**Kick-off memo: benchtop tube decapper**

Sample stores and assay laboratories keep samples in screw-cap tubes, 96 to a rack. Staff open them by hand, which is slow, strains wrists and mixes up caps. We need a benchtop machine that unscrews and replaces the caps one row of twelve at a time. We expect to build 300 a year.

**Must work with**
- Racks to ANSI/SLAS, 127.76 x 85.48 mm, 8 x 12 tubes at 9 mm pitch, up to 0.5 kg loaded.
- 1 ml tubes. Caps are 8.5 mm across, with a 3.9 mm hexagon socket 7 mm deep.
- 100 to 240 V mains, the laboratory's network and its external stop circuit.

**Targets**
- Torque at each cap: 0.12 N·m closing, 0.2 N·m opening, controlled cap by cap.
- A full rack opened within 90 s.
- Every cap returns to its own tube, and no cap passes over an open tube.
- Reads the codes under all 96 tubes, and the rack's barcode on a short or a long side.
- Bench space 700 x 450 mm and 550 mm high, with the operator's screen folded back. Mass at most 30 kg.
- The screen turns and tilts by hand.
- Laboratory staff exchange the head for other tube types without tools.
- Survives a hand leaning on the tube rack with 200 N, and 50 N at the screen's edge.
- There is no enclosure. Away from the caps, no motion may press on a hand with more than 150 N.
- A spilled rack, 100 ml, must not reach the electrics. Mains safety to IEC 61010-1.

**Shop and suppliers**
We mill, turn, assemble and test in house. Suppliers offer sheet metal, casting, extrusion, plastic and rubber moulding, thermoforming, printing, gear cutting, grinding, heat treatment, springs, coating, glass and circuit boards.

**Design reasoning**

### What twelve caps ask of the machine

Twelve caps at 0.2 N·m put 2.4 N·m on the rack, so whatever holds the rack must resist that. The bits also have to find hexagon sockets that point anywhere, so each needs its own sprung travel.

With a 3.4 to 7.8 N spring on each bit, the row presses down with at most 12 x 7.8 = 94 N. I size the lift for 200 N.

### Who moves: rack, head or both

| Choice | Taken | Rejected, and why |
|---|---|---|
| Reaching eight rows in two racks | The deck slides, the head only lifts | A head that also slides carries twelve motors and its press load through two stacked slides |
| Driving the spindles | Twelve gearmotors | One motor with a gear train needs twelve slipping clutches to limit each cap's torque |
| Carrying the deck | One rail and a roller | A second rail 263 mm in front must be set parallel, and stands in the spill area |
| Reading two sides of a rack | Turntable, one reader | Two fixed readers need two faces beside the rack |
| Seeing the tube bottoms | 45° mirror | Only 95 mm lies between chassis and well cover. A 62 mm camera standing upright has its lens only about 56 mm below the tubes |

Tube rack and cap rack lie 154 mm apart on the deck. The twelve-tube row runs front to back. The deck travels 280 mm, which brings all rows of both racks under the bits and the tube rack over the camera's window.

The row farthest from the cap rack is opened first, so its caps pass only over closed tubes. Closing runs in the reverse order.

### A dry drive behind a wet deck

The 15 mm rail stands inside the rear housing, and a tongue on the deck passes through a slot to reach it. The deck's front edge runs on a 30 mm acetal roller, 7 mm from the line of the bits, so the press load between roller and rail hardly twists the deck.

A sealed well cover lies under the deck. Its front opening leads to a trough that holds 356 x 32 x 15.5 mm, about 170 ml after corners and roller.

The deck's stepper gives 0.55 N·m on a 6.4 mm pulley radius, 86 N at standstill. I rate it at 50 N and 200 mm/s.

### A turntable with a hole in it

The camera looks through a 76 x 112 mm window, so the bearing must surround it: a thin four-point ring, 139.7 x 152.4 mm. The pulley round it has 180 teeth against 20 on the motor. That holds 0.55 x 9 = 4.95 N·m, twice the 2.4 N·m from the caps.

### Twelve motors at 9 mm pitch

A 16 mm gearmotor does not fit a 9 mm pitch. Two staggered rows, 10 mm either side of the spindles, give 18 mm between neighbours. Each motor drives its spindle through a 1:1 pair, module 0.5 with 20 teeth. These gears are 11 mm across, so neighbours mesh on two levels. The motor's 0.25 N·m covers the 0.2 N·m.

A bit that meets its socket out of line stands 1 mm deep on its nose cone. It then gives 5.5 mm, plus 2 mm of pressing, of its 8.5 mm float. It drops in within a sixth of a turn. An O-ring carries the loosened cap, and a bar with 7.8 mm holes strips the 8.5 mm caps off.

### Lifting and clamping the head

A Tr12 x 6 screw lifts the carriage on two 12 mm rails. At 200 N and about 50% efficiency it needs 200 x 0.006 / (2π x 0.5) = 0.38 N·m of the motor's 0.55 N·m at standstill; its torque at speed is to be checked. The row stands 200 mm ahead of the screw. With blocks 56 mm apart, each carries 200 x 200 / 56 / 2 = 357 N front to back.

Two pins locate the exchangeable head. A hand lever pulls a draw bar against a lock pin through disc springs, and a floating plug connects by itself. With 200 N at the bits and 25 N of head weight, the joint needs 175 x 58 / 36 = 282 N. The springs give 780 N as fitted. I estimate about 550 N after play and elastic give.

### Pieces and how they are made

| Family | Material | Process, and what it asks |
|---|---|---|
| Shell, tub, head covers, screen housing | ABS V0 | Moulded: drafted walls. The shell's slots open downward, so it drops over the finished frame |
| Reader hood | PA12 | Printed and painted: undercuts are free |
| Chassis, 8 mm | Aluminium 6061-T6 | Laser cut. Locating holes and slots are milled in one set-up |
| Deck, column, carriage, head plates | Aluminium 6061-T6 | Milled: pocket corners take a cutter |
| Ring pulley | Aluminium 6061-T6 | Milled: the 0.95 mm root radius admits a 1.5 mm cutter |
| Lever, arm bracket | Aluminium 7075-T6 | Milled, for higher strength |
| Well cover, reader brackets, rear panel, mains covers | Aluminium 5052-H32 | Laser cut, bent where needed |
| Trough, corner guides, cap rack | Acetal | Milled |
| Roller | Acetal | Turned |
| Spindles, draw bar | Stainless 303 | Turned |
| Bits | Stainless 420 | Turned, milled, hardened, ground |
| Gears | Steel C45 | Hobbed: hubs stay below the tooth root, so the hob runs out |

Bought parts include motors, rails, bearings, belts, lead screws, camera, barcode reader, display, supply and connectors.

### Power, and cables that move

Mains enters a fused, switched inlet and feeds a 24 V, 6.5 A supply. Screwed, earthed covers lie over the inlet's tabs and the supply's terminals, because a hand passes the lift's slot. The head's motors draw at most 12 x 0.3 + 0.67 = 4.3 A of a 5 A rail. The three other steppers share the 0.7 A left, so the total with all spindles at full torque is to be worked out and tested. Above 5 A, the rail must grow. The laboratory's stop circuit, a contact in the shoulder button and a link in the head's plug feed the relay that cuts this rail.

Cables to the turntable motor, head, cap sensor and screen flex in loops that are held at both ends.

### Building and servicing

1. Rail beam, reader parts, supply, trough and well cover go on the chassis.
2. The deck follows, with its belt laid before the turntable's motor.
3. The column is built aside with its left gusset as datum, then screwed down.
4. Rear panel, shell and tub close the body. Arm, screen and head come last.

A bit is changed by pulling its retaining ring, pushing up and giving a quarter turn.

### Does it meet the memo?

| Target | Verdict |
|---|---|
| Torque per cap | Met by rating: 0.25 N·m available, each motor's current limited. Accuracy to be tested |
| Rack in 90 s | To be tested. At rated speeds a row takes about 1.5 s for the deck, 2.6 s for the lift, 0.9 s for the spindles and 0.4 s for the ejector: 5.4 s, or 43 s for eight, before acceleration |
| Cap order | Met by the row sequence |
| Codes | Access met: tube bottoms fill 69 x 105 mm of the 76 x 112 mm window, and a quarter turn shows the second side. Read rate to be tested |
| 700 x 450 x 550 mm | Met, without plugs and leads at the rear: about 612 x 401 x 494 mm over deck travel, cap sensor and tilted screen. The open head lever makes the depth 412 mm. Angled plugs must be found that fit the 38 mm left |
| 30 kg | Estimated 24 kg, to be weighed |
| 0.5 kg a rack | To be tested with both racks loaded |
| Adjustable screen | Met: arm 60°, swivel 90°, tilt 25° |
| Head change without tools | Met: one pin and one lever |
| 200 N on the rack | To be tested at the deck's left end. If the roller takes nothing there, the rail sees 200 x 0.23 = 46 N·m. If that exceeds the carriages' moment rating, the left end needs its own roller |
| 50 N at the screen | To be tested. At the arm's stop it makes 50 x 0.29 = 14.5 N·m, for which stop pins and arm post screws must first be calculated |
| 150 N on a hand | To be tested. The lift's current is limited to 100 N until the bits are over the caps, and the head's weight may add to that. The deck stalls at 86 N, the ejector peaks at 120 N. The turntable's 4.95 N·m exceeds 150 N on levers under 33 mm, so its current must drop while it turns |
| 100 ml spill | Trough volume met. Seal to be tested. Liquid can also run along the deck's tongue into the housing, and past the turntable's rim onto its sensor: the tongue needs a drain groove, the sensor potting |
| IEC 61010-1 | To be tested |
| Mains, network, stop circuit | Network and stop circuit met by rear sockets. Mains open: at 100 V, 140 W draws 1.4 A, or 2.3 A at a power factor of 0.6. The T2A fuse then needs a power-factor-corrected supply or a higher rating |
| 300 a year | Tooling and shop hours not yet worked out |

Trade-offs, and points still open:
- The roller does not follow the deck, so the left end overhangs it.
- The lift has no brake. By estimate, nut preload and motor detent hold 0.04 N·m against the head's 0.015 N·m, to be tested. A hand can push it up.
- The lift's lowest travel serves short tubes. Over the cap rack the controller, not the buffer, must stop it, which is unproven.
- The column's pins are 72 mm apart. Their 0.02 mm play becomes 0.06 mm at the bits, 230 mm away.
- The left gusset's two locating pins may refuse to enter in about 1% of sets, by estimate. Their hole spacing needs a closer tolerance.

design.py (build123d, millimetres) builds the pieces and their assembly, and ends with product, the parts list, where each made piece names the folder of its shop programs. Its other words: bodies: what moves as one, the first standing still; joins: how the copies of a body hold; joints: a tree, each at 0 in the pose drawn; stops: copies that meet at the end of a range; couples: gears, screws, belts and cables; followers: pushed along until they touch; springs: their two ends; cables: drawn only; order: each copy with the way it comes from, and how far; show: about six seconds of the product at work; yearly: how many are made in a year; spec: the ratings, loads, sizes and flows of such a product; drives: what moves each axis; tools: tool points with their payload; unit: two parts of one bought reducer or screw. Part 1 of 5:

FILE: design.py
"""Benchtop screw-cap tube decapper: a sliding deck with a turntable under a lifting head of twelve spindles."""
import math
from collections import namedtuple
from functools import cache

from build123d import *


UP, DOWN, LEFT, RIGHT, FRONT, BACK = (0, 0, 1), (0, 0, -1), (-1, 0, 0), (1, 0, 0), (0, -1, 0), (0, 1, 0)
CUT, ADD = Mode.SUBTRACT, Mode.ADD
STANDS, HANGS = (Align.CENTER, Align.CENTER, Align.MIN), (Align.CENTER, Align.CENTER, Align.MAX)
SIDES = (-1, 1)
PRESS, SLIP, BEARING_PRESS = 0.02, 0.02, 0.012  # interference and play of the seats for bought pins and bearings
NIP = 0.3  # a clamped bearing ring stands so far proud of its seat


def tan(angle):
    return math.tan(math.radians(angle))


def polar(radius, angle, x=0, y=0):
    return x + radius * math.cos(math.radians(angle)), y + radius * math.sin(math.radians(angle))


def four(dx, dy, x=0, y=0):
    return [(x + i * dx, y + j * dy) for i in SIDES for j in SIDES]


def level(points, z):
    return [(x, y, z) for x, y in points]


def upright(points, y):
    return [(x, y, z) for x, z in points]


def facing(frame, points, way):
    """A place at each point of a frame, with its z turned that way."""
    return [frame * Plane(p, x_dir=BACK if way[0] else RIGHT, z_dir=way).location for p in points]


# ---------------------------------------------------------------- racks: ANSI/SLAS microplate footprint, 8 x 12 at 9
RACK_W, RACK_L, PITCH, ROWS, SPINDLES = 85.48, 127.76, 9, 8, 12
NEST_W, NEST_L, NEST_R = 85.9, 128.2, 3.2
ROW = [(k - (SPINDLES - 1) / 2) * PITCH for k in range(SPINDLES)]
WELLS = [((i - (ROWS - 1) / 2) * PITCH, y) for i in range(ROWS) for y in ROW]
TUBE_RACK_H, CAP_RACK_H, CAP_D, CAP_H, TUBE_D = 47.5, 33, 8.5, 4, 7.4
CAP_SOCKET, CAP_SOCKET_DEEP, CAP_SEAT_D = 3.9, 7, 7  # a cap's hexagon socket, and the hole that takes its threaded shank
TUBE_FOOT, TUBE_FOOT_Z = 5.4, (3, 8)  # a hexagon keys each tube to its well
LEAD_IN_ANGLE, GUIDE_LEAD, NEST_LEAD = 30, 2.5, 2

# ---------------------------------------------------------------- covers
HALF_L, HALF_D, WALL, EDGE_R = 300, 190, 4.4, 10
FLOOR_Z, SEAM_Z, RIM_Z, SHOULDER_Z, TOP_Z = 8, 65, 125, 202, 440
END_LEAN, FRONT_LEAN, REAR_LEAN, FACE_LEAN, COLUMN_LEAN, TUB_END_LEAN, TUB_SIDE_LEAN = 10, 1.5, 2.5, 0.7, 1.5, 12, 2
FACE_Y, COLUMN_X, COLUMN_HALF, SHOULDER_R, TUB_R = 36, 47, 57, 45, 25
SEAM_GAP, LAP_H, LAP_T = 0.6, 4, 1.7  # lap joint
LIFT_SLOT, LIFT_SLOT_TOP, DECK_SLOT, DECK_SLOT_TOP = (1, 91), 400, (-243, 221), 143
PORT_NOTCHES, PORT_NOTCH_TOP = ((-66, -24), (120, 244)), 163
BUTTON_AT, LIGHT_Y, LIGHT_X, LIGHT_W = (-214, 112), 108, (-275, -243), 5
HOOD_X, HOOD_Z, HOOD_W, HOOD_H, HOOD_DEEP = -207, 144, 78, 19, 36
FEET = [(x, j * y) for x, y in ((-255, 122), (222, 163)) for j in SIDES]
TUB_FIXINGS, TUB_VENTS = four(115, 140, x=35), [(110 + 10 * k, 30) for k in range(8)]
FACE = Pos(0, FACE_Y, RIM_Z) * Rot(-FACE_LEAN, 0, 0)
HOOD = FACE * Pos(HOOD_X, 0, HOOD_Z - RIM_Z)
HOOD_SLOPE, HOOD_PANE_SIZE = [(-HOOD_DEEP, HOOD_H - 4), (-14, 0)], (66, 22, 1)
HOOD_PANE = HOOD * Pos(0, *(sum(v) / 2 for v in zip(*HOOD_SLOPE))) * Rot(-math.degrees(math.atan2(HOOD_SLOPE[0][1], HOOD_SLOPE[1][0] + HOOD_DEEP)), 0, 0)

# ---------------------------------------------------------------- chassis and what stands on it
CHASSIS_Z, CHASSIS_T, CHASSIS_X, CHASSIS_Y = 19, 8, (-264, 264), (-172, 176)
BED_Z = CHASSIS_Z + CHASSIS_T
CHASSIS = Pos(0, 0, CHASSIS_Z)
CHASSIS_WINDOWS = [(-90, -75, 90, 100), (-130, 10, 130, 44), (125, 30, 110, 70), (-165, 131, 120, 50)]  # a hand reaches the main board's lower sockets through the last
WELL_T, WELL_GAP, TROUGH_X, TROUGH_Y = 3, 3.5, (-184, 160), -151
SEAL_T, SEAL_H, SEAL_LEAD = 5, 5, 2  # squeezed 1.5, twice what the shell's walls stray
WELL = Pos(0, 0, RIM_Z - WELL_T)
POSTS, POST_D, POST_THREAD, POST_L = [(-255, -162), (255, -162), (-235, 14), (235, 14), (60, -135), (-30, 14)], 10, 10, RIM_Z - WELL_T - BED_Z
LIP_W, LIP_H, LIP_BACK = 3, 3, FACE_Y + 3.5  # the table motor is lowered behind it
PANEL_T, PANEL_HALF, PANEL_KNEE, PANEL_TOP, PANEL_FOOT = 2, 250, 170, 18, 21
PANEL_Y = HALF_D - WALL - (PANEL_KNEE - SEAM_Z) * tan(REAR_LEAN)
PANEL = Pos(0, PANEL_Y, BED_Z)
PANEL_SECTION = [(-PANEL_FOOT, 0), (0, 0), (0, PANEL_KNEE - BED_Z), polar(PANEL_TOP, 90 + REAR_LEAN, 0, PANEL_KNEE - BED_Z)]
PANEL_STRIP = PANEL * Pos(0, 0, PANEL_KNEE - BED_Z) * Rot(REAR_LEAN, 0, 0)
INLET_AT, FAN_AT, PORTS, PORT_D = (208, 82), (152, 88), [(-45, 58), (-45, 88), (-45, 116)], (22, 22, 12)
MAIN_BOARD, MAIN_BOARD_AT, BOARD_T, STANDOFF_H = (150, 100), (-150, 75), 1.6, 8
MAIN_BOARD_HOLES = four(70, 45) + [(0, -45), (0, 45)]
MAIN = PANEL * Pos(MAIN_BOARD_AT[0], -STANDOFF_H, MAIN_BOARD_AT[1]) * Rot(90, 0, 0)
MAIN_PLUGS = {"supply": (54, -41), "deck motor": (26, -41), "table": (-20, -41), "scanner": (-40.6, -41), "button": (-55.3, -41),
              "lift motor": (50, 41), "head": (20, 41), "lift home": (-12, 41), "screen": (-26, 41), "deck home": (-41, 41), "lights": (-56, 41),
              "ethernet": (62, 20), "stop": (68.5, -4), "fan": (68, -18)}
SPACER_H = 10
SUPPLY, SUPPLY_HOLES = Pos(175, -80, BED_Z + SPACER_H) * Rot(0, 0, 180), four(58.5, 38.5)  # on spacers, clear of a wet chassis
EARTH, EARTH_WASHER_T, TERMINAL_T = Pos(215, 135, BED_Z), 0.5, 0.8
PANEL_EARTH = facing(PANEL, [(215, -PANEL_T, 30)], FRONT)[0] * Rot(0, 0, 180)
# A hand passes the lift's slot, so all that carries mains bare lies under two screwed covers that keep a test finger out (IEC 61010-1, 6.2). Their sizes are inside.
GUARD_T, GUARD_RELIEF, GUARD_FOOT, GUARD_SCREW = 1, 0.5, 15, 9
INLET_GUARD, INLET_GUARD_SIZE = facing(PANEL, upright([INLET_AT], -PANEL_T), FRONT)[0], (48, 60, 47)
SUPPLY_GUARD, SUPPLY_GUARD_SIZE = Pos(95, SUPPLY.position.Y, BED_Z), (48, 100, 42)
INLET_GLAND, INLET_GROMMET = facing(INLET_GUARD, [(x, -INLET_GUARD_SIZE[1] / 2 - GUARD_T, 36) for x in (-11, 12)], FRONT)
SUPPLY_GLAND, SUPPLY_GROMMET = facing(SUPPLY_GUARD, [(-12, SUPPLY_GUARD_SIZE[1] / 2 + GUARD_T, z) for z in (30, 11)], BACK)
GLAND_D, INLET_TABS = 12, [(x, 9) for x in (-8, 0, 8)]
Grommet = namedtuple("Grommet", "hole bore wall")
COVER_GROMMET = Grommet(10, 6, GUARD_T)

# ---------------------------------------------------------------- deck and turntable
ROW_X, ROW_Y = 12, -78
DECK_Z, DECK_T, TABLE_X, DECK_RANGE = 129, 12, -116, (-95, 185)
DECK = Pos(TABLE_X, ROW_Y, DECK_Z)
DECK_X, DECK_Y, TONGUE_X, TONGUE_Y, DECK_HOLE = (-94, 234), (-102.5, 100), (-29, 149), 196, (223, -88)
DECK_STEP_Y, DECK_STEP = 72, 1.5
RECESS_D, RECESS_FLOOR, CHANNEL_H, TABLE_D, TABLE_T, TABLE_WINDOW = 178, 1.5, 9.5, 176, 2, (76, 112, 8)
RING_BEARING, RING_Z, RING_H, CLAMP_RING_D, CLAMP_RING_T = (139.7, 152.4, 6.35), 1.8, 8.8, 143, 2
RING_TEETH, PINION_TEETH, TABLE_PITCH, TABLE_MOTOR, TABLE_MOUNT_T = 180, 20, 3, (52, 140), 15  # HTD 3M
CHANNEL_HALF, TABLE_SLACK, TABLE_SENSOR_WAY = 56, 6.5, (-24.5, -15)  # the motor slides so far toward the ring to take its belt
RING_R, PINION_R = (n * TABLE_PITCH / (2 * math.pi) for n in (RING_TEETH, PINION_TEETH))
RING_OD, RING_FACE = 2 * RING_R - 0.76, 7  # the plain rim above the teeth keeps the belt down
HTD_DEPTH, HTD_ROOT_R, HTD_FLANK, HTD_TIP_R = 1.23, 0.95, 4, 0.3  # groove of ISO 13050 H3M, for 81 to 200 teeth
TABLE_WAY = math.degrees(math.atan2(TABLE_MOTOR[1], TABLE_MOTOR[0]))
TABLE_MOUNT = DECK * Pos(*TABLE_MOTOR, -TABLE_MOUNT_T)
RING_MAGNETS, RING_MAGNET, MAGNET_SEAT = [polar(80.5, TABLE_WAY - a) for a in (0, 90)], (6, 3), (4.1, 2)
TABLE_Z = RING_Z + RING_H
TABLE_TOP = TABLE_Z + TABLE_T
GUIDE_H, GUIDE_LEG, GUIDE_T, GUIDE_HOLES, GUIDE_RELIEF = 10, 17, 11, [(6.5, -3), (-3, 6.5)], 4.5
SPIGOT_D, SPIGOT_SUNK = 5, 2  # two spigots locate each guide in the ring pulley
GUIDES = [DECK * Pos(i * NEST_W / 2, j * NEST_L / 2, TABLE_TOP) * Rot(0, 0, turn) for i, j, turn in ((1, 1, 0), (-1, 1, 90), (-1, -1, 180), (1, -1, 270))]
NEST_X, NEST_WALL, NEST_FLOOR, NEST_LOW, NEST_H, NEST_LUG = 154, 4, 19, 22, 30, 24
NEST = DECK * Pos(NEST_X - (NEST_W - RACK_W) / 2, (RACK_L - NEST_L) / 2, DECK_T)  # the clips press the rack against its far walls
CLIP_W, CLIP_T, CLIP_SUNK, CLIP_Z, CLIP_LEAN, CLIP_LEG, CLIP_FLARE, CLIP_FREE = 8, 0.3, 1.5, 5, 25, 7.55, 40, 5
CLIP_SECTION = [(0, 0), (0, 14.5), polar(CLIP_LEG, 90 - CLIP_LEAN, 0, 14.5), polar(4.6, 90 + CLIP_FLARE, *polar(CLIP_LEG, 90 - CLIP_LEAN, 0, 14.5))]
CLIPS = ([NEST * Pos(i * 33, CLIP_SUNK - NEST_WALL - NEST_L / 2, CLIP_Z) for i in SIDES]
         + [NEST * Pos(CLIP_SUNK - NEST_WALL - NEST_W / 2, j * 52, CLIP_Z) * Rot(0, 0, -90) for j in SIDES])

# ---------------------------------------------------------------- deck drive
Rail = namedtuple("Rail", "w h waist pitch top gap block_w block_l dx dy deep")
RAIL_15, RAIL_12 = Rail(15, 10, 12.6, 40, 16, 4, 32, 42, 20, 25, 4), Rail(12, 8, 10, 25, 13, 3, 27, 34.7, 15, 20, 3.5)
BEAM_Y, BEAM_T, BEAM_X, BEAM_H, RAIL_DATUM = 92, 17, (-255, 262), DECK_Z - RAIL_15.top - BED_Z, 2.5
BEAM_FRONT, BEAM_BACK = -RAIL_15.w / 2, BEAM_T - RAIL_15.w / 2
BEAM = Pos(0, BEAM_Y, BED_Z)
DECK_BLOCKS = (-122, 8)
DECK_RAIL = (DECK_BLOCKS[0] + DECK_RANGE[0] - RAIL_15.block_l / 2, DECK_BLOCKS[1] + DECK_RANGE[1] + RAIL_15.block_l / 2)
DECK_RAIL_L, DECK_RAIL_X, DECK_RAIL_HOLES = DECK_RAIL[1] - DECK_RAIL[0], sum(DECK_RAIL) / 2, 12
BELT_Y, BELT_Z, BELT_W, DECK_MOTOR_X, IDLER_X, PULLEY_TEETH, BELT_PITCH = 15, 28, 6, 238, -215, 20, 2  # GT2
PULLEY_R = PULLEY_TEETH * BELT_PITCH / (2 * math.pi)
BELT_LAND, BELT_BACK = PULLEY_R - 0.254, PULLEY_R + 0.376
CLAMP_X, CLAMP_L, CLAMP_Y, CLAMP_H = -57, 40, (11, 27), DECK_Z - BED_Z - BELT_Z - BELT_BACK
CLAMP = BEAM * Pos(CLAMP_X, 0, BELT_Z + BELT_BACK)
TENSIONER = BEAM * Pos(IDLER_X, BEAM_FRONT, BELT_Z)
DECK_HOME = (CLAMP_X - CLAMP_L / 2 + DECK_RANGE[0] - 9, 68)
BUFFER_D, CABLE_WAYS, CABLE_Z = 15, (-70, -30, 140), 38
DECK_BUFFERS = [(DECK_RAIL[0] - BUFFER_D / 2, 0, BEAM_H), (DECK_RAIL[1] + BUFFER_D / 2, 0, BEAM_H)]
ROLLER_X, ROLLER_POST_Y, ROLLER_D, ROLLER_W, ROLLER_POST_T, ROLLER_POST_HALF, NOSE_L, NOSE_W = 5, -136, 30, 8, 10, 30, 24, 12
ROLLER_POST = Pos(ROLLER_X, ROLLER_POST_Y, BED_Z)
ROLLER_Z = DECK_Z - ROLLER_D / 2 - BED_Z
ROLLER = facing(ROLLER_POST, [(0, -ROLLER_POST_T / 2 - NOSE_L, ROLLER_Z)], FRONT)[0]
TROUGH_L, TROUGH_W, TROUGH_H, TROUGH_T, TROUGH_Z = TROUGH_X[1] - TROUGH_X[0] + 16, 36, 31.5, 2, 90
TROUGH = Pos(sum(TROUGH_X) / 2, TROUGH_Y + 2 + TROUGH_T - TROUGH_W / 2, TROUGH_Z)  # the well cover overhangs its rim

# ---------------------------------------------------------------- code reader
WINDOW, WINDOW_SIZE, WINDOW_FRAME_T = Pos(TABLE_X + DECK_RANGE[0], ROW_Y, RIM_Z - WELL_T), (96, 124), 2
WINDOW_STUDS = four(55, 45)
STUDS = POSTS + [(WINDOW.position.X + x, ROW_Y + y) for x, y in WINDOW_STUDS]
BRACKET_T, LENS_Z, MIRROR_SIZE = 2, 45, (130, 104, 3)
MIRROR_FOOT = Pos(TABLE_X + DECK_RANGE[0] + LENS_Z - 6, ROW_Y, BED_Z) * Rot(0, 0, 90)
MIRROR_SECTION = [(-22, 0), (0, 0), polar(116, 45)]
CAMERA_FOOT = Pos(30, ROW_Y, BED_Z) * Rot(0, 0, 90)
CAMERA_SECTION = [(-24, 0), (0, 0), (0, LENS_Z + 16)]
LAMP_FEET = [Pos(WINDOW.position.X, ROW_Y, BED_Z) * Rot(0, 0, turn) * Pos(0, 70.5, 0) for turn in (0, 180)]
LAMP_L, LAMP_KNEE, LAMP_TILT = 70, 30, 40  # each bar shines up through the window from beside the mirror; its reflection in the glass misses the camera
LAMP_SECTION = [(-22, 0), (0, 0), (0, LAMP_KNEE), polar(17, LAMP_TILT, 0, LAMP_KNEE)]
LAMPS = [foot * Pos(0, 0, LAMP_KNEE) * Rot(LAMP_TILT, 0, 0) * Pos(0, 10.5, BRACKET_T) for foot in LAMP_FEET]

# ---------------------------------------------------------------- column and lift
SCREW_Y, LIFT_RANGE, LIFT_LEAD = 122, (-105, 5), 6
COLUMN = Pos(COLUMN_X, SCREW_Y, BED_Z)
COLUMN_H, PLATE_T, GUSSET_X, GUSSET_HALF, GUSSET_WAIST = 391, 12, 36, 24, (-1, 118)
INNER_HALF, OUTER_HALF = GUSSET_X - PLATE_T / 2, GUSSET_X + PLATE_T / 2
# The left gusset is dowelled, and is the datum for the motor mount and the thrust block. The right one is laid on them afterwards, and floats 0.25 on its screws until they are tightened.
GUSSETS = [COLUMN * Pos(i * GUSSET_X, 0, 0) for i in SIDES]
TOP_T, LIFT_MOTOR_Z, MOUNT_T, THRUST_Z, THRUST_T, RETAINER_T = 10, 181, 8, 227, 16, 2
THRUST_BEARING, TOP_BEARING = (8, 22, 7), (6, 19, 6)
LIFT_RAIL_Z, LIFT_RAIL_L, LIFT_RAIL_HOLES, LIFT_BLOCKS = 283.5, 205, 8, (305, 361)
CARRIAGE_Y, CARRIAGE_T, CARRIAGE_Z, CARRIAGE_HALF = -GUSSET_HALF - RAIL_12.top, 10, (289, 377), 50
NUT_Z, NUT_FLANGE_T, NUT_BARREL, LIFT_NUT_HOLES = (358, 376), 5, (22, 25), [(0, j * 16) for j in SIDES]
MOUNT_Y = (-GUSSET_HALF - 2, GUSSET_HALF)  # the motor mount and the thrust block reach between the rails, which are pushed against them
LIFT_HOME, LIFT_FLAG_SUNK, LIFT_BUFFER = (-17, 387), 7.5, (17, -12)
ARM_POST_X, ARM_POST_Y, ARM_POST_FOOT, ARM_KEY, SCREEN_SOCKET_Z = (-45, -29), (-75, -51), (12, -26), 3, -16
TOP, MOTOR_MOUNT, THRUST, CARRIAGE, NUT_BRACKET = (COLUMN * Pos(0, 0, z) for z in (COLUMN_H, LIFT_MOTOR_Z, THRUST_Z, CARRIAGE_Z[0], NUT_Z[0]))
RETAINER = THRUST * Pos(0, 0, -NIP)

# ---------------------------------------------------------------- head; z from the underside of its base plate
HEAD_Z = 316
HEAD = Pos(ROW_X, ROW_Y, HEAD_Z)
COVER_PLAN, COVER_Z, COVER_BEVEL, COVER_WALL = [(-60, 61), (-60, -28), (2, -81), (90, -81), (90, 61)], (-3, 114.5), (16, 33), 2.5
COVER_DRAFT = 0.6
BASE_T, DECKER_T = 8, 6
MID_Z, MOTOR_PLATE_Z = BASE_T + SPACER_H, BASE_T + 2 * SPACER_H + DECKER_T
MOTOR_Z = MOTOR_PLATE_Z + DECKER_T
MODULE, GEAR_TEETH, GEAR_FACE, GEAR_L, GEAR_HUB, GEAR_BORE, BACKLASH = 0.5, 20, 3.4, 8, 5.4, 3, 0.04
GEAR_PRESS, GEAR_GRIP = 0.012, 4
GEAR_Z, GEAR_BOSS, GEAR_SCREW_Z, MOTOR_GEAR_HUB = MID_Z + DECKER_T + 0.5, 0.5, 5.9, 8
MOTORS = [((-1) ** k * MODULE * GEAR_TEETH, y) for k, y in enumerate(ROW)]
GEARMOTOR_L, GEARMOTOR_PILOT, GEARMOTOR_SHAFT, GEARMOTOR_FLAT = 52, (6, 1.5), 19, (-15, -3)
GEARMOTOR_HOLES = [(i * 5.5, 0) for i in SIDES]  # each motor's two screws lie across the row
MOTOR_BEARING = (GEAR_BORE, 6, 2.5)  # it carries the free end of each gearmotor's shaft, so that the gear stands between two bearings
SPINDLE_BEARING, SPINDLE_END, PIN_Z, PIN_D, PIN_L = (4, 7, 2.5), -25, -16, 1.5, 6
TIP_Z, BIT_D, BIT_TOP, BIT_SHANK, BIT_NECK_Z, BIT_HEX, BIT_HEX_L = -59, 7.2, -12.5, 4.8, (-48, -45.5), 3.8, 7
FLOAT, UNLOCK, SPRING_L = 8.5, 10.5, 21.5  # a bit that meets its cap's hexagon out of line gives 7.5, and has 1 left for a tube that stands high
FLOAT_CLIP, GRIP_RING, GRIP_RING_Z = (3.2, 7, 0.6), (2.6, 0.8), TIP_Z + 2.5  # DIN 6799: groove, outside, thickness; O-ring: bore, cord
STACK_BOLTS, STACK_DOWELS = [(26, 8), (26, -37), (-23, 44), (-23, -44)], [(26, -15), (-23, 28)]
PILLARS, PILLAR_W, PILLAR_L, COVER_SCREW_Z = [(-47, 47), (-47, -22.5), (66, 34), (66, -22.5)], 10, 95, 22
HEAD_BOARD_PLAN = [(-53, 55), (-53, -28), (-16, -60), (71, -60), (71, 55)]
HEAD_BOARD = HEAD * Pos(0, 0, BASE_T + PILLAR_L + BOARD_T) * Rot(180, 0, 0)
HEAD_PLUGS = {"base": (46, 20), "ejector": (-40, 28), "sensor": (25, -44)}
MOTOR_PLUGS = [(37, -55), (50, -55), (63, -55), (66, -39), (66, -8), (66, 5.5), (66, 19), (64, 50), (51, 50), (38, 50), (25, 50), (-31, 50)]  # on the edges, with room for a finger below
EJECTOR_RANGE, EJECTOR_LEAD, EJECTOR_AT, RODS, ROD_D, ROD_L, ROD_SUNK = (-16, 20), 1, (-33, -2), [(24, -61), (24, 31.5)], 8, 105, 6
BUSH_D, BUSH_L, BUSH_Z = 15, 45, 2.5  # long linear ball bushes take the moment of the screw, which stands beside the row
BAR_Z, BAR_H, BAR_X, BAR_Y, BOSS_D, BOSS_Z = -44, 19, (-16, 11), (-62, 62), 26, (12, 25)
EJECTOR = HEAD * Pos(0, 0, BAR_Z)
ROD_FOOT, ROD_THREAD, CLIP_GROOVE, ROD_CLIP_T = BAR_Z + BAR_H - ROD_SUNK, 9, 6, 0.7
ROD_CLIPS = (BUSH_Z + BUSH_L - EJECTOR_RANGE[0] - ROD_FOOT, -EJECTOR_RANGE[1] - ROD_CLIP_T - ROD_FOOT)  # they end the stroke
EJECTOR_BEAM_X, EJECTOR_BEAM_Y, BAR_RELIEF_Y, BAR_RELIEF = (11, 26), (-112, 114), (-28, 24), 5
SENSOR_GROMMET = Grommet(6, 3, 1.5)
SENSOR_CLIP, SENSOR_GROOVE, SENSOR_GROOVE_Y, SENSOR_GROOVE_R = (14.5, -98), 4.5, -77, 10  # the sensor's cable dives under the head cover in a groove, and leaves the beam on the right
SENSOR, SENSOR_SIZE, SENSOR_BRACKET_T = EJECTOR * Pos(0, -124, -20.5), (12, 18, 31), 5
DRAW_X, DRAW_Z, DRAW_D, LOCK_Y, LOCK_D, PIVOT_D = 36, 24, 8, 83, 5, 4
BACK_X, BACK_Y, BACK_TOP, HEAD_DOWELS, PLUG_AT, PLUG_D = (22, 72), (46, 58), 60, [(64, 30), (28, 50)], (54, 45), 12
PLUG_FLANGE, PLUG_EARS, PLUG_NOSE, SOCKET_SUNK = (26, 16, 2), 9, 4, 5  # the flanges clock both halves; the locating pins enter 4 before the nose
BLOCK_FRONT, BLOCK_HALF, CAM_RISE, CAM_R, CAM_PAST, LEVER_L, LEVER_OPEN = -83, 10, 1.7, 6.3, 0.45, 52, 90
CAM_FACE = BLOCK_FRONT - 0.5
KEEPER_Y, KEEPER_D, KEEPER_PLAY = BLOCK_FRONT + 9.3, 3, (0.7, 0.6)  # a pin across a flat keeps the draw bar in, and its hole in line
LEVER = HEAD * Pos(DRAW_X, CAM_FACE - CAM_R - CAM_RISE, DRAW_Z)
SUPPORT = HEAD * Pos(0, BACK_Y[1], 0)
SUPPORT_Z, SUPPORT_L, SUPPORT_ROOT = (6, BACK_TOP), SCREW_Y + CARRIAGE_Y - CARRIAGE_T - ROW_Y - BACK_Y[1], (15, 55)
SUPPORT_MIDDLE = HEAD_Z - BED_Z + sum(SUPPORT_Z) / 2
SUPPORT_BOLTS = four(12, 19, 0, SUPPORT_MIDDLE)

# ---------------------------------------------------------------- screen and its arm
SCREEN = Pos(-208, 81, 398) * Rot(0, 0, -30)
SCREEN_W, SCREEN_H, SCREEN_R, BEZEL_DEEP, SCREEN_DEEP, SCREEN_WALL, SCREEN_TAPER, DISPLAY = 234, 170, 14, 16, 30, 2.5, 0.25, (172, 129)
TILT_Y, TILT_Z, LUG_T, LUG_HALF, COMPUTER_Y, COMPUTER_HOLES = 48, -13, 6, 17.5, 12.5, four(40, 25)
ARM_Z, ARM_H, ARM_HALF, ARM_ELBOW, KNUCKLE_R, EYE_T, THRUST_WASHER = 325, 20, 9, 82, 11.5, 10, 1.6
ARM = Pos(-42, 22, ARM_Z)
SWIVEL = SCREEN * Pos(0, TILT_Y, ARM_Z + ARM_H - SCREEN.position.Z)
ARM_END = tuple(SWIVEL.position - ARM.position)[:2]
SWIVEL_H = SCREEN.position.Z + TILT_Z - ARM_Z - ARM_H
ARM_RANGE, SWIVEL_RANGE, TILT_RANGE, STOP_R = (0, 60), (-66, 24), (0, 25), 8.3
PIVOTS = {"arm": ARM * Pos(0, 0, ARM_H - EYE_T - THRUST_WASHER) * Rot(0, 0, 270),  # z points from the tapped seat to the eye
          "swivel": SWIVEL * Pos(0, 0, THRUST_WASHER) * Rot(180, 0, 0),
          "tilt": facing(SWIVEL, [(THRUST_WASHER / 2, 0, SWIVEL_H)], LEFT)[0]}
STOP_PINS = {name: [pivot * Pos(i * STOP_R, 0, 0) for i in SIDES] for name, pivot in PIVOTS.items()}
STOP_PIN_SUNK = 6.5
ARM_LAP, ARM_PIN_D, ARM_PIN_SUNK, ARM_PIN_HEAD, ARM_SPRING = ARM_H - EYE_T - THRUST_WASHER, 10, 6.4, (20, 1.5), 2.1  # the root pivot
ARM_POST = Pos(COLUMN_X, SCREW_Y, ARM_Z)
SCREEN_SOCKET = facing(ARM_POST, [(sum(ARM_POST_X) / 2, ARM_POST_Y[0], SCREEN_SOCKET_Z)], FRONT)[0]
FOREARM = ARM * Pos(0, ARM_ELBOW, 0) * Rot(0, 0, math.degrees(math.atan2(ARM_END[1] - ARM_ELBOW, ARM_END[0])))

# ---------------------------------------------------------------- clips for the mains cable and for the ends of cables that move
PClip = namedtuple("PClip", "d place body")
P_CLIP_REACH, P_CLIP_T, P_CLIP_W, P_CLIP_WALL, CABLE_FLOOR = 7.5, 2, 8, 1, 36


def p_clip_at(d, frame, point, normal, to_screw, body="frame"):
    return PClip(d, frame * Plane(point, x_dir=to_screw, z_dir=normal).location, body)


P_CLIPS = {
    "mains": p_clip_at(6, CHASSIS, (166, 126, CHASSIS_T), UP, BACK),
    "table": p_clip_at(6, TABLE_MOUNT, (-30, -9, 0), DOWN, BACK, "deck"),
    "table loop": p_clip_at(6, CHASSIS, (-92, 49, CHASSIS_T), UP, FRONT),
    "head": p_clip_at(6, SUPPORT, (42, 46, CABLE_FLOOR), UP, LEFT, "lift"),
    "head loop": p_clip_at(6, ARM_POST, (ARM_POST_X[0], -60, 35), LEFT, FRONT),
    "forearm": p_clip_at(4, FOREARM, (45, -ARM_HALF, 14), FRONT, DOWN, "arm"),
    "arm": p_clip_at(4, ARM, (ARM_HALF, 45, 14), RIGHT, DOWN, "arm"),
    "sensor": p_clip_at(3, EJECTOR, (*SENSOR_CLIP, BAR_H), UP, RIGHT, "ejector"),
    "sensor loop": p_clip_at(3, HEAD, (PILLARS[-1][0] - P_CLIP_REACH, PILLARS[-1][1] - PILLAR_W / 2, 30), FRONT, RIGHT, "lift"),
}
SENSOR_WAY = (PILLARS[-1][0] - P_CLIP_REACH, PILLARS[-1][1] - PILLAR_W / 2 - 2.5)  # through the base plate, under that clip

# ---------------------------------------------------------------- screws, after ISO 4762, 7380, 10642 and 7049
THREAD = {2: 0.4, 2.5: 0.45, 3: 0.5, 4: 0.7, 5: 0.8, 6: 1}
CLEAR = {2: 2.4, 2.5: 2.9, 2.9: 3.4, 3: 3.4, 4: 4.5, 5: 5.5, 6: 6.6}
KEY = {2: 1.5, 2.5: 2, 2.9: 2, 3: 2.5, 4: 3, 5: 4, 6: 5}
HEADS = {"cap": {2: (3.8, 2), 2.5: (4.5, 2.5), 3: (5.5, 3), 4: (7, 4), 5: (8.5, 5), 6: (10, 6)}, "button": {2.5: (4.7, 1.3), 3: (5.7, 1.65), 4: (7.6, 2.2)},
         "flat": {3: (6.72, 1.86), 4: (8.96, 2.48), 5: (11.2, 3.1)}, "tapping": {2.9: (5.5, 2.4)}}
STANDARD = {"cap": "ISO4762 M", "button": "ISO7380 M", "flat": "ISO10642 M", "tapping": "TAPPING "}
Screws = namedtuple("Screws", "head m length places grip sunk body")


def screwed(head, m, length, frame, points, way, grip, sunk=0, body="frame"):
    """A set of screws: they enter at the points, pass through grip, and their heads lie sunk so deep."""
    return Screws(head, m, length, facing(frame, points, way), grip, sunk, body)


def rail_holes(rail, count):
    return [(k - (count - 1) / 2) * rail.pitch for k in range(count)]


BAR_SCREW_Z = (4.5, 14)
SCREWS = {
    "beam": screwed("cap", 5, 20, BEAM, [(x, 0, -CHASSIS_T) for x in (-235, -120, 0, 120, 200)], DOWN, CHASSIS_T),
    "column plate": screwed("cap", 6, 20, COLUMN, [(i * 18, GUSSET_HALF + PLATE_T / 2, -CHASSIS_T) for i in SIDES], DOWN, CHASSIS_T),
    "gusset foot": screwed("cap", 6, 20, COLUMN, [(i * GUSSET_X, 9, -CHASSIS_T) for i in SIDES], DOWN, CHASSIS_T),
    "posts": screwed("cap", 4, 16, CHASSIS, level(POSTS, 0), DOWN, CHASSIS_T),
    "roller post": screwed("cap", 4, 16, ROLLER_POST, [(i * 20, 0, -CHASSIS_T) for i in SIDES], DOWN, CHASSIS_T),
    "supply": screwed("cap", 3, 20, SUPPLY, level(SUPPLY_HOLES, -CHASSIS_T - SPACER_H), DOWN, CHASSIS_T + SPACER_H),  # its maker allows 2 of thread: live parts lie behind
    "mirror": screwed("button", 4, 8, MIRROR_FOOT, [(i * 45, -14, BRACKET_T) for i in SIDES], UP, BRACKET_T),
    "lamps": screwed("button", 4, 8, Pos(), [(foot * Pos(i * 20, -13, BRACKET_T)).position for foot in LAMP_FEET for i in SIDES], UP, BRACKET_T),
    "camera foot": screwed("button", 4, 8, CAMERA_FOOT, [(i * 11, -16, BRACKET_T) for i in SIDES], UP, BRACKET_T),
    "camera": screwed("cap", 3, 6, CAMERA_FOOT, [(i * 10, -BRACKET_T, LENS_Z) for i in SIDES], FRONT, BRACKET_T),
    "panel foot": screwed("button", 4, 8, PANEL, [(x, -14, PANEL_T) for x in (-242, -10, 105, 242)], UP, PANEL_T),
    "earth": screwed("button", 4, 8, EARTH, [(0, 0, EARTH_WASHER_T + TERMINAL_T)], UP, EARTH_WASHER_T + TERMINAL_T),
    "tub": screwed("button", 4, 16, Pos(), level(TUB_FIXINGS, FLOOR_Z), DOWN, CHASSIS_Z - FLOOR_Z),
    "shell": screwed("button", 3, 10, PANEL_STRIP, [(x, WALL, 11) for x in (-200, -125, -50, 125, 165, 205)], BACK, WALL + PANEL_T),
    "inlet": screwed("flat", 3, 8, PANEL, [(INLET_AT[0] + i * 20, 3, INLET_AT[1]) for i in SIDES], BACK, 3 + PANEL_T),
    "inlet cover": screwed("button", 3, 6, INLET_GUARD, [(0, j * (INLET_GUARD_SIZE[1] / 2 + GUARD_SCREW), -PANEL_T) for j in SIDES], DOWN, PANEL_T + GUARD_T),
    "supply cover": screwed("button", 4, 8, SUPPLY_GUARD, [(12, j * (SUPPLY_GUARD_SIZE[1] / 2 + GUARD_SCREW), GUARD_T) for j in SIDES], UP, GUARD_T),
    "fan": screwed("button", 4, 8, PANEL, upright(four(25, 25, *FAN_AT), 0), BACK, PANEL_T),
    "main board": screwed("cap", 3, 6, MAIN, level(MAIN_BOARD_HOLES, BOARD_T), UP, BOARD_T),
    "hood": screwed("tapping", 2.9, 13, HOOD, [(i * 30, WALL, HOOD_H / 2) for i in SIDES], BACK, WALL),
    "trough": screwed("cap", 3, 16, ROLLER_POST, [(i * 20, ROLLER_POST_T / 2, ROLLER_Z) for i in SIDES], BACK, ROLLER_POST_T),
    "deck rail": screwed("cap", 3, 12, BEAM, [(DECK_RAIL_X + x, 0, BEAM_H + RAIL_15.h) for x in rail_holes(RAIL_15, DECK_RAIL_HOLES)], UP, RAIL_15.h, 4.5),
    "deck motor": screwed("cap", 3, 16, BEAM, upright(four(15.5, 15.5, DECK_MOTOR_X, BELT_Z), BEAM_BACK), BACK, BEAM_T, 5),
    "tensioner": screwed("cap", 4, 16, TENSIONER, [(i * 20, -5, 0) for i in SIDES], FRONT, 5),
    "deck home": screwed("cap", 3, 10, BEAM, [(DECK_HOME[0], BEAM_BACK + 3, DECK_HOME[1] + i * 9.5) for i in SIDES], BACK, 3),
    "belt plate": screwed("cap", 3, 12, CLAMP, [(i * 13, CLAMP_Y[1] - 4.5, -5) for i in SIDES], DOWN, 5, body="deck"),
    "deck blocks": screwed("cap", 3, 12, BEAM, [(*p, DECK_Z + DECK_T - BED_Z) for x in DECK_BLOCKS for p in four(RAIL_15.dx / 2, RAIL_15.dy / 2, x)], UP, DECK_T, 3.5, "deck"),
    "belt clamp": screwed("cap", 4, 16, CLAMP, [(i * 12, sum(CLAMP_Y) / 2, CLAMP_H + DECK_T) for i in SIDES], UP, DECK_T, 4.2, "deck"),
    "table motor": screwed("cap", 3, 12, DECK, level(four(15.5, 15.5, *TABLE_MOTOR), 0), UP, TABLE_MOUNT_T, 7, "deck"),
    "table mount": screwed("cap", 3, 20, DECK, [(TABLE_MOTOR[0] + i * 27, TABLE_MOTOR[1] + 7, -TABLE_MOUNT_T) for i in SIDES], DOWN, TABLE_MOUNT_T, body="deck"),
    "clamp ring": screwed("flat", 3, 8, DECK, level(four(52, 24) + [(0, -63), (0, 63)], RING_Z + RING_BEARING[2] + CLAMP_RING_T), UP, CLAMP_RING_T + NIP, body="deck"),
    "guides": screwed("cap", 3, 16, Pos(), [(g * Pos(*p, GUIDE_H)).position for g in GUIDES for p in GUIDE_HOLES], UP, GUIDE_H + TABLE_T, 4, "turntable"),
    "nest": screwed("cap", 3, 20, NEST, level(four(30, 56), NEST_FLOOR), UP, NEST_FLOOR, 6, "deck"),
    "front clips": screwed("button", 2.5, 6, Pos(), [(c * Pos(0, -CLIP_T, 4)).position for c in CLIPS[:2]], FRONT, CLIP_T, body="deck"),
    "side clips": screwed("button", 2.5, 6, Pos(), [(c * Pos(0, -CLIP_T, 4)).position for c in CLIPS[2:]], LEFT, CLIP_T, body="deck"),
    **{f"{name} gusset": screwed("cap", 5, 16, frame, [(0, GUSSET_HALF + PLATE_T, z) for z in (30, 110, 205, 285, 365)], BACK, PLATE_T, 5.2) for name, frame in zip(("left", "right"), GUSSETS)},
    "top": screwed("cap", 5, 20, TOP, level([(-GUSSET_X, 0), (GUSSET_X, 0), (0, GUSSET_HALF + PLATE_T / 2)], TOP_T), UP, TOP_T),
    "arm post": screwed("cap", 5, 20, TOP, [(sum(ARM_POST_X) / 2, sum(ARM_POST_Y) / 2 + j * 6, TOP_T) for j in SIDES], UP, TOP_T),
    "arm bracket": screwed("cap", 4, 40, ARM_POST, [(sum(ARM_POST_X) / 2, ARM_POST_Y[0] - 35, z) for z in (5.5, 14.5)], FRONT, 35 + ARM_KEY, 7.2),
    "arm pin": screwed("button", 4, 8, ARM, [(0, 0, 0)], DOWN, ARM_LAP - ARM_PIN_SUNK),
    "lift rails": screwed("cap", 3, 10, COLUMN, [(i * GUSSET_X, -GUSSET_HALF - RAIL_12.h, LIFT_RAIL_Z + z) for i in SIDES for z in rail_holes(RAIL_12, LIFT_RAIL_HOLES)], FRONT, RAIL_12.h, 4.5),
    "lift motor": screwed("cap", 3, 12, MOTOR_MOUNT, level(four(15.5, 15.5), MOUNT_T), UP, MOUNT_T),
    **{f"mounts {name}": screwed("cap", 4, 20, COLUMN, [(way[0] * OUTER_HALF, y, z) for z in (LIFT_MOTOR_Z + MOUNT_T / 2, THRUST_Z + THRUST_T / 2) for y in (-2, 10)], way, PLATE_T)
       for name, way in (("left", LEFT), ("right", RIGHT))},
    "retainer": screwed("cap", 3, 8, RETAINER, level([polar(15, a) for a in (60, 120, 240, 300)], -RETAINER_T), DOWN, RETAINER_T + NIP),
    "lift home": screwed("cap", 3, 10, COLUMN, [(LIFT_HOME[0] + i * 9.5, GUSSET_HALF - 3, LIFT_HOME[1]) for i in SIDES], FRONT, 3),
    "lift nut": screwed("cap", 4, 16, NUT_BRACKET, level(LIFT_NUT_HOLES, -NUT_FLANGE_T), DOWN, NUT_FLANGE_T, body="lift"),
    "lift blocks": screwed("cap", 3, 10, COLUMN, upright([p for i in SIDES for z in LIFT_BLOCKS for p in four(RAIL_12.dy / 2, RAIL_12.dx / 2, i * GUSSET_X, z)], CARRIAGE_Y - CARRIAGE_T), FRONT, CARRIAGE_T, 3, "lift"),
    "support": screwed("cap", 5, 20, COLUMN, upright(SUPPORT_BOLTS, CARRIAGE_Y), BACK, CARRIAGE_T, body="lift"),
    "nut bracket": screwed("cap", 5, 20, COLUMN, [(i * 10, CARRIAGE_Y - CARRIAGE_T, sum(NUT_Z) / 2) for i in SIDES], FRONT, CARRIAGE_T, body="lift"),
    "stack": screwed("cap", 3, 40, HEAD, level(STACK_BOLTS, MOTOR_Z), UP, MOTOR_Z - BASE_T, body="lift"),
    "spindle motors": screwed("cap", 2, 6, HEAD, [(x + u, y + v, MOTOR_PLATE_Z) for x, y in MOTORS for u, v in GEARMOTOR_HOLES], DOWN, DECKER_T, 3, "lift"),
    "ejector motor": screwed("cap", 2.5, 10, HEAD, level(four(11.5, 11.5, *EJECTOR_AT), MOTOR_PLATE_Z), DOWN, DECKER_T, body="lift"),
    "back plate": screwed("flat", 5, 16, HEAD, [(x, 51, 0) for x in (28, 47, 66)], DOWN, BASE_T, body="lift"),
    "head plug": screwed("cap", 2.5, 6, HEAD, [(PLUG_AT[0], BACK_Y[0] - PLUG_FLANGE[2], PLUG_AT[1] + k * PLUG_EARS) for k in SIDES], FRONT, PLUG_FLANGE[2], body="lift"),
    "head socket": screwed("cap", 2.5, 6, SUPPORT, [(PLUG_AT[0], SOCKET_SUNK - PLUG_FLANGE[2], PLUG_AT[1] + k * PLUG_EARS) for k in SIDES], FRONT, PLUG_FLANGE[2], body="lift"),
    "lever block": screwed("flat", 4, 16, HEAD, [(DRAW_X + 5, y, 0) for y in (-65, -53)], DOWN, BASE_T, body="lift"),
    "pillars": screwed("flat", 3, 16, HEAD, level(PILLARS, 0), DOWN, BASE_T, body="lift"),
    "head board": screwed("cap", 3, 8, HEAD, level(PILLARS, BASE_T + PILLAR_L + BOARD_T), UP, BOARD_T, body="lift"),
    "left cover": screwed("cap", 3, 12, HEAD, [(COVER_PLAN[0][0], y, COVER_SCREW_Z) for _, y in PILLARS[:2]], LEFT, 8, 3.5, "lift"),
    "right cover": screwed("cap", 3, 12, HEAD, [(COVER_PLAN[-1][0], y, COVER_SCREW_Z) for _, y in PILLARS[2:]], RIGHT, 19, 14.5, "lift"),
    "ejector nut": screwed("cap", 2.5, 10, EJECTOR, [(EJECTOR_AT[0], EJECTOR_AT[1] + j * 8, BOSS_Z[1] + 3) for j in SIDES], UP, 3, body="ejector"),
    "bar front": screwed("cap", 3, 30, EJECTOR, [(BAR_X[0], -57.5, z) for z in BAR_SCREW_Z], LEFT, BAR_X[1] - BAR_X[0], 3, "ejector"),
    "bar rear": screwed("cap", 3, 20, EJECTOR, [(EJECTOR_BEAM_X[1], 57.5, z) for z in BAR_SCREW_Z], RIGHT, EJECTOR_BEAM_X[1] - EJECTOR_BEAM_X[0], 3, "ejector"),
    "rods": screwed("cap", 4, 16, EJECTOR, level(RODS, 0), DOWN, BAR_H - ROD_SUNK, 4.2, "ejector"),
    "sensor bracket": screwed("cap", 3, 12, EJECTOR, [(EJECTOR_BEAM_X[1] - 6, EJECTOR_BEAM_Y[0] - SENSOR_BRACKET_T, z) for z in BAR_SCREW_Z], FRONT, SENSOR_BRACKET_T, body="ejector"),
    "cap sensor": screwed("cap", 3, 16, SENSOR, [(-SENSOR_SIZE[0] / 2, -2, k * 11) for k in SIDES], LEFT, SENSOR_SIZE[0], body="ejector"),
    "screen back": screwed("tapping", 2.9, 13, SCREEN, upright(four(106, 74), BEZEL_DEEP + 10), BACK, 10, 7, "screen"),
    "computer": screwed("cap", 2.5, 6, SCREEN, upright(COMPUTER_HOLES, COMPUTER_Y + BOARD_T), BACK, BOARD_T, body="screen"),
    "tilt lug": screwed("button", 4, 8, SCREEN, upright(four(12.5, 15, 0, TILT_Z), SCREEN_DEEP - SCREEN_WALL), FRONT, SCREEN_WALL, body="screen"),
    **{f"{name} clip": Screws("button", 3, 6, [c.place * Pos(P_CLIP_REACH, 0, P_CLIP_T)], P_CLIP_T, 0, c.body) for name, c in P_CLIPS.items()},
}
Dowels = namedtuple("Dowels", "d length places body")  # each stands on its place

DOWELS = {
    "stack": Dowels(3, 40, facing(HEAD, level(STACK_DOWELS, 0), UP), "lift"),
    "deck flag": Dowels(3, 20, facing(BEAM, [(CLAMP_X - CLAMP_L / 2 + 8, BEAM_BACK + 9, DECK_HOME[1])], LEFT), "deck"),
    "lift flag": Dowels(3, 16, facing(COLUMN, [(LIFT_HOME[0], GUSSET_HALF - 9, NUT_Z[1] - LIFT_FLAG_SUNK)], UP), "lift"),
    "keeper": Dowels(KEEPER_D, 2 * BLOCK_HALF, facing(HEAD, [(DRAW_X - BLOCK_HALF, KEEPER_Y, DRAW_Z + DRAW_D / 2)], RIGHT), "lift"),
    # The reference sides of the rail blocks are pushed against these.
    "deck datum": Dowels(3, 10, facing(BEAM, [(x, RAIL_15.block_w / 2 + 1.5, DECK_Z - BED_Z - 4) for x in DECK_BLOCKS], UP), "deck"),
    "lift datum": Dowels(3, 10, facing(COLUMN, [(RAIL_12.block_w / 2 + 1.5 - GUSSET_X, CARRIAGE_Y - 5.5, z) for z in (LIFT_BLOCKS[0], LIFT_BLOCKS[1] - 8)], BACK), "lift"),
}
HEAD_DOWEL_WAY = math.degrees(math.atan2(HEAD_DOWELS[1][1] - HEAD_DOWELS[0][1], HEAD_DOWELS[1][0] - HEAD_DOWELS[0][0]))
LOCATORS = {  # a round pin in a hole, and a second pin that gives way toward it: a round one in a slot, or a diamond pin
    "beam": facing(BEAM, [(x, 0, -CHASSIS_T) for x in (-180, 160)], UP),
    "column": facing(COLUMN, [(i * GUSSET_X, GUSSET_HALF + PLATE_T / 2, -CHASSIS_T) for i in SIDES], UP),
    "head": [place * Rot(0, 0, HEAD_DOWEL_WAY) for place in facing(HEAD, upright(HEAD_DOWELS, BACK_Y[1] + 8), FRONT)],
    "nest": facing(NEST, [(i * 39.5, 0, -8) for i in SIDES], UP),
    "support": [place * Rot(0, 0, 90) for place in facing(COLUMN, [(0, CARRIAGE_Y - CARRIAGE_T + 8, SUPPORT_MIDDLE + k * 19) for k in SIDES], FRONT)],
    "gusset": [place * Rot(0, 0, 90) for place in facing(GUSSETS[0], [(0, GUSSET_HALF + 8, z) for z in (70, 325)], FRONT)],
}
SLOTTED, PIN_SLOT_L, PIN_SLOT_LEAD = ("beam", "column"), 7, 0.4  # these carry their pins, and the chassis has a hole and a slot for each
RELIEVED = [name for name in LOCATORS if name not in SLOTTED]
PIN_HOLES, PIN_SLOTS = zip(*([CHASSIS.inverse() * p * Pos(0, 0, CHASSIS_T) for p in LOCATORS[name]] for name in SLOTTED))


# ================================================================ features
def block(xs, ys, zs, mode=ADD):
    with Locations((sum(xs) / 2, sum(ys) / 2, sum(zs) / 2)):
        Box(xs[1] - xs[0], ys[1] - ys[0], zs[1] - zs[0], mode=mode)


def patch(xs, ys, radius=0, mode=ADD):
    """A rectangle in a sketch, between these limits."""
    with Locations((sum(xs) / 2, sum(ys) / 2)):
        RectangleRounded(xs[1] - xs[0], ys[1] - ys[0], radius, mode=mode) if radius else Rectangle(xs[1] - xs[0], ys[1] - ys[0], mode=mode)


def corners(sketch, *points):
    """The sketch's corners that lie nearest to the points."""
    return [min(sketch.vertices(), key=lambda v: math.hypot(v.X - x, v.Y - y)) for x, y in points]


def disc(d, zs, at=((0, 0),), mode=ADD):
    with Locations(*level(at, zs[0])):
        Cylinder(d / 2, zs[1] - zs[0], align=STANDS, mode=mode)


def drilled(places, d, depth):
    with Locations(*places):
        Cylinder(d / 2, depth, align=HANGS, mode=CUT)


def seat(places, d, depth, lead=0.4):
    """A reamed or bored hole with a lead-in."""
    drilled(places, d, depth)
    with Locations(*places):
        Cone(d / 2, d / 2 + lead, lead, align=HANGS, mode=CUT)


def threaded(places, m, depth, blind=True):
    drilled(places, m, depth)
    if blind:
        drilled(places, m - THREAD[m], depth + 3 * THREAD[m])


def here(points, way=UP):
    return facing(Pos(), points, way)


def within(frame, places, z=0):
    """Places of the product as a piece on that frame sees them."""
    return [frame.inverse() * p * Pos(0, 0, z) for p in places]


def passes(frame, *groups):
    """Clearance holes, counterbores and countersinks for these screws."""
    for s in (SCREWS[g] for g in groups):
        head, high = HEADS[s.head][s.m]
        drilled(within(frame, s.places), CLEAR[s.m], s.grip)
        if s.sunk:
            drilled(within(frame, s.places), math.ceil(2 * head + 0.6) / 2, s.sunk)
        if s.head == "flat":
            with Locations(*within(frame, s.places)):
                Cone(s.m / 2, head / 2, high, align=HANGS, mode=CUT)


def takes(frame, *groups, through=0, only=slice(None)):
    """Tapped holes, or pilot holes in plastic, for these screws."""
    for s in (SCREWS[g] for g in groups):
        mouths, depth = within(frame, s.places[only], -s.grip), through or math.ceil(s.length + s.sunk - s.grip + max(0.8, 1.5 * THREAD.get(s.m, 0)))
        drilled(mouths, 2.3, depth) if s.head == "tapping" else threaded(mouths, s.m, depth, not through)


def bent(section, t, radius, width, plane=Plane.YZ):
    """Bent sheet: the section is one face's line on the plane, and the metal lies to its left."""
    with BuildSketch(plane) as outline:
        ways = [(Vector(b) - Vector(a)).normalized() for a, b in zip(section, section[1:])]
        turns = [ways[0], *((a + b) / (1 + a.dot(b)) for a, b in zip(ways, ways[1:])), ways[-1]]
        far = [(y - t * w.Y, z + t * w.X) for (y, z), w in zip(section, turns)]
        Polygon(*section, *far[::-1], align=None)
        for k in range(1, len(section) - 1):
            inner, outer = (far[k], section[k]) if ways[k - 1].cross(ways[k]).Z > 0 else (section[k], far[k])
            fillet(corners(outline, outer), radius + t)
            fillet(corners(outline, inner), radius)
    extrude(outline.sketch, width / 2, both=True)


def turned(*profile, mode=ADD):
    """Revolves (diameter, z) points about z."""
    with BuildSketch(Plane.XZ) as half:
        Polygon(*[(d / 2, z) for d, z in profile], align=None)
    revolve(half.sketch, Axis.Z, mode=mode)


def groove(d, zs, outside):
    turned((d, zs[0]), (outside, zs[0]), (outside, zs[1]), (d, zs[1]), mode=CUT)


def tapered(xs, ys, zs, draft, radius=0, mode=ADD):
    """A block with these sizes at the first z, which narrows toward the second."""
    sections = []
    for z in zs:
        less = abs(z - zs[0]) * tan(draft)
        with BuildSketch(Plane.XY.offset(z)) as section:
            patch((xs[0] + less, xs[1] - less), (ys[0] + less, ys[1] - less), radius and radius - less)
        sections.append(section.sketch)
    loft(sections, mode=mode)


def lead_in(xs, ys, top, width, radius):
    """Widens the mouth of a rack's pocket."""
    tapered(xs, ys, (top - width / tan(LEAD_IN_ANGLE), top), -LEAD_IN_ANGLE, radius, CUT)


def pin_seats(frame, group, depth, press=True):
    """Reamed holes for a round and a diamond pin, in the piece that holds them or the one that slips over them."""
    seat([p if press else p * Rot(180, 0, 0) for p in within(frame, LOCATORS[group], 8)], 5 - PRESS if press else 5 + SLIP, depth)


def prism(plane, points, amount, radius=0, mode=ADD):
    with BuildSketch(plane) as outline:
        Polygon(*points, align=None)
        if radius:
            fillet(outline.vertices(), radius)
    extrude(outline.sketch, amount, dir=plane.z_dir, mode=mode)


def pocket(plane, us, vs, depth, radius, mode=CUT):
    """A round-cornered rectangle on a plane, sunk that deep into it."""
    with BuildSketch(plane) as outline:
        patch(us, vs, radius)
    extrude(outline.sketch, -depth, mode=mode)


def slots(places, length, width, depth, turn=0):
    for place in places:
        with BuildSketch(Plane(place)) as outline:
            SlotOverall(length, width, rotation=turn)
        extrude(outline.sketch, -depth, mode=CUT)


def span(half, middle=0):
    return middle - half, middle + half


# ================================================================ covers
def end_x(z, inset=0):
    return HALF_L - inset - (z - SEAM_Z) * tan(END_LEAN)


def front_y(z, inset=0):
    return -HALF_D + inset + (z - SEAM_Z) * tan(FRONT_LEAN)


# The spill lip is as long as the well cover, and ends in ramps for the seal. It runs on under the shell's face in a notch, whose right end this is.
WELL_HALF = end_x(RIM_Z, WALL + WELL_GAP)
LIP_NOTCH = [(end_x(RIM_Z + rise, WALL + 0.5) - ramp, RIM_Z + rise + ramp) for rise, ramp in ((0, 0), (LIP_H + WELL_GAP - 4, 0), (LIP_H + WELL_GAP - 4, 4))]


@cache
def shell_body(inset=0):
    """The upper shell's outside, or the room in it."""
    low, shoulder, top = SEAM_Z - bool(inset), SHOULDER_Z - inset, TOP_Z - inset
    side = [COLUMN_HALF - inset + (TOP_Z - z) * tan(COLUMN_LEAN) for z in (shoulder, top)]
    ends = [(i * end_x(shoulder, inset), shoulder) for i in SIDES]
    roots, tops = ([(COLUMN_X + i * half, z) for i in SIDES] for half, z in zip(side, (shoulder, top)))
    with BuildPart() as body:
        with BuildSketch(Plane.XZ) as elevation:
            Polygon((-end_x(low, inset), low), (end_x(low, inset), low), ends[1], roots[1], tops[1], tops[0], roots[0], ends[0], align=None)
            fillet(corners(elevation, *ends), SHOULDER_R - inset)
            fillet(corners(elevation, *roots), SHOULDER_R + inset)
            fillet(corners(elevation, *tops), EDGE_R + 1 - inset)
        extrude(amount=HALF_D + 5, both=True)
        face = [(FACE_Y + inset + (z - RIM_Z) * tan(FACE_LEAN), z) for z in (0, 500)]
        rear = [(HALF_D - inset - (z - SEAM_Z) * tan(REAR_LEAN), z) for z in (0, 500)]
        prism(Plane.YZ.offset(-HALF_L - 5), [face[0], *rear, face[1]], 2 * HALF_L + 10, mode=Mode.INTERSECT)
        walls = body.faces().sort_by(Axis.Y)
        fillet([e for f in (walls[0], walls[-1]) for e in f.edges() if e.center().Z > low + 0.1], EDGE_R - inset)
        for z in (low, RIM_Z):  # the low front part
            with BuildSketch(Plane.XY.offset(z)):
                patch(span(end_x(z, inset)), (front_y(z, inset), 100))
        loft()
        fillet([e for e in body.edges() if e.center().Y < -150 and low + 5 < e.center().Z < RIM_Z - 5], EDGE_R - inset)
    return body.part


@cache
def shell_openings():
    """Slots and notches are open downward, so that the shell is lowered over the finished frame."""
    with BuildPart() as openings:
        for (x0, x1), top, draft, y in [(LIFT_SLOT, LIFT_SLOT_TOP, 0.6, 50), (DECK_SLOT, DECK_SLOT_TOP, 2, 50), *((xs, PORT_NOTCH_TOP, 1, 195) for xs in PORT_NOTCHES)]:
            low = RIM_Z - 5 if y < 100 else SEAM_Z - 1
            more = (top - low) * tan(draft)
            prism(Plane.XZ.offset(-y), [(x0 - more, low), (x1 + more, low), (x1, top), (x0, top)], 20)
        prism(Plane.XZ.offset(-50), [(i * x, z) for i in SIDES for x, z in LIP_NOTCH[::i]], 20)
        disc(19.2, span(WALL, SHOULDER_Z - 1), [BUTTON_AT])
        tapered((LIGHT_X[0] - 0.5, LIGHT_X[1] + 0.5), span(LIGHT_W / 2 + 0.6, LIGHT_Y), (SHOULDER_Z - 44, SHOULDER_Z + 2), 0.6)
        inset = WALL - LAP_T - 0.3  # rebate for the tub's lip
        tapered(span(HALF_L - inset), span(HALF_D - inset), (SEAM_Z - 1, SEAM_Z + LAP_H), 1, EDGE_R - inset)
    return openings.part


@cache
def shell_moulding():
    with BuildPart() as shell:
        add(shell_body())
        add(shell_body(WALL), mode=CUT)
        add(shell_openings(), mode=CUT)
    return shell.part


HOOD_CABLE = facing(HOOD, [(0, WALL, HOOD_H / 2)], BACK)


def make_upper_shell():
    with BuildPart() as shell:
        add(shell_moulding())
        for group in ("shell", "hood"):
            drilled(within(Pos(), SCREWS[group].places, 0.5), CLEAR[3], WALL + 1)
        drilled(within(Pos(), HOOD_CABLE, 0.5), 8, WALL + 1)
    return shell.part


@cache
def tub_body(inset=0):
    low, top = FLOOR_Z + inset, SEAM_Z - SEAM_GAP
    ends, sides = ([(i * (half - inset - (SEAM_Z - z) * tan(lean)), z) for i, z in ((-1, low), (1, low), (1, top), (-1, top))]
                   for half, lean in ((HALF_L, TUB_END_LEAN), (HALF_D, TUB_SIDE_LEAN)))
    with BuildPart() as body:
        with BuildSketch(Plane.XZ) as elevation:
            Polygon(*ends, align=None)
            fillet(corners(elevation, *ends[:2]), TUB_R - inset)
        extrude(amount=HALF_D + 5, both=True)
        prism(Plane.YZ.offset(-HALF_L - 5), sides, 2 * HALF_L + 10, mode=Mode.INTERSECT)
        walls = body.faces().sort_by(Axis.Y)
        fillet([e for f in (walls[0], walls[-1]) for e in f.edges() if e.center().Z < top - 0.1], EDGE_R - inset)
    return body.part


@cache
def make_tub():
    lip, floor = (SEAM_Z - SEAM_GAP, SEAM_Z + LAP_H), FLOOR_Z + WALL
    with BuildPart() as tub:
        add(tub_body())
        add(tub_body(WALL), mode=CUT)
        for inset, draft, mode in ((WALL - LAP_T, 1, ADD), (WALL - 0.1, -1, CUT)):
            tapered(span(HALF_L - inset), span(HALF_D - inset), lip, draft, EDGE_R - inset, mode)
        for points, d, hole in ((FEET, 13, 8), (TUB_FIXINGS, 10, 5)):  # bosses that carry the chassis, with room in their holes for the moulding's shrinkage
            with Locations(*level(points, floor)):
                Cone(d / 2, d / 2 - 0.2, CHASSIS_Z - floor, align=STANDS)
            with Locations(*level(points, FLOOR_Z)):
                Cone(hole / 2, hole / 2 + 0.12, CHASSIS_Z - FLOOR_Z, align=STANDS, mode=CUT)
        for y in (-105, -20, 70):  # floor ribs
            tapered(span(240), span(1.2, y), (floor, CHASSIS_Z - 2), 1.5)
        for x, y in TUB_VENTS:
            tapered(span(2, x), span(25, y), (floor + 0.5, FLOOR_Z - 0.5), 3, mode=CUT)
    return tub.part


LIGHT_CENTRE = (-end_x(SHOULDER_Z - SHOULDER_R, SHOULDER_R / math.cos(math.radians(END_LEAN))), SHOULDER_Z - SHOULDER_R)
LIGHT = Pos(LIGHT_CENTRE[0], LIGHT_Y + LIGHT_W / 2, LIGHT_CENTRE[1]) * Rot(90, 0, 0)
LIGHT_FOOT, LIGHT_WAY = 30, 127
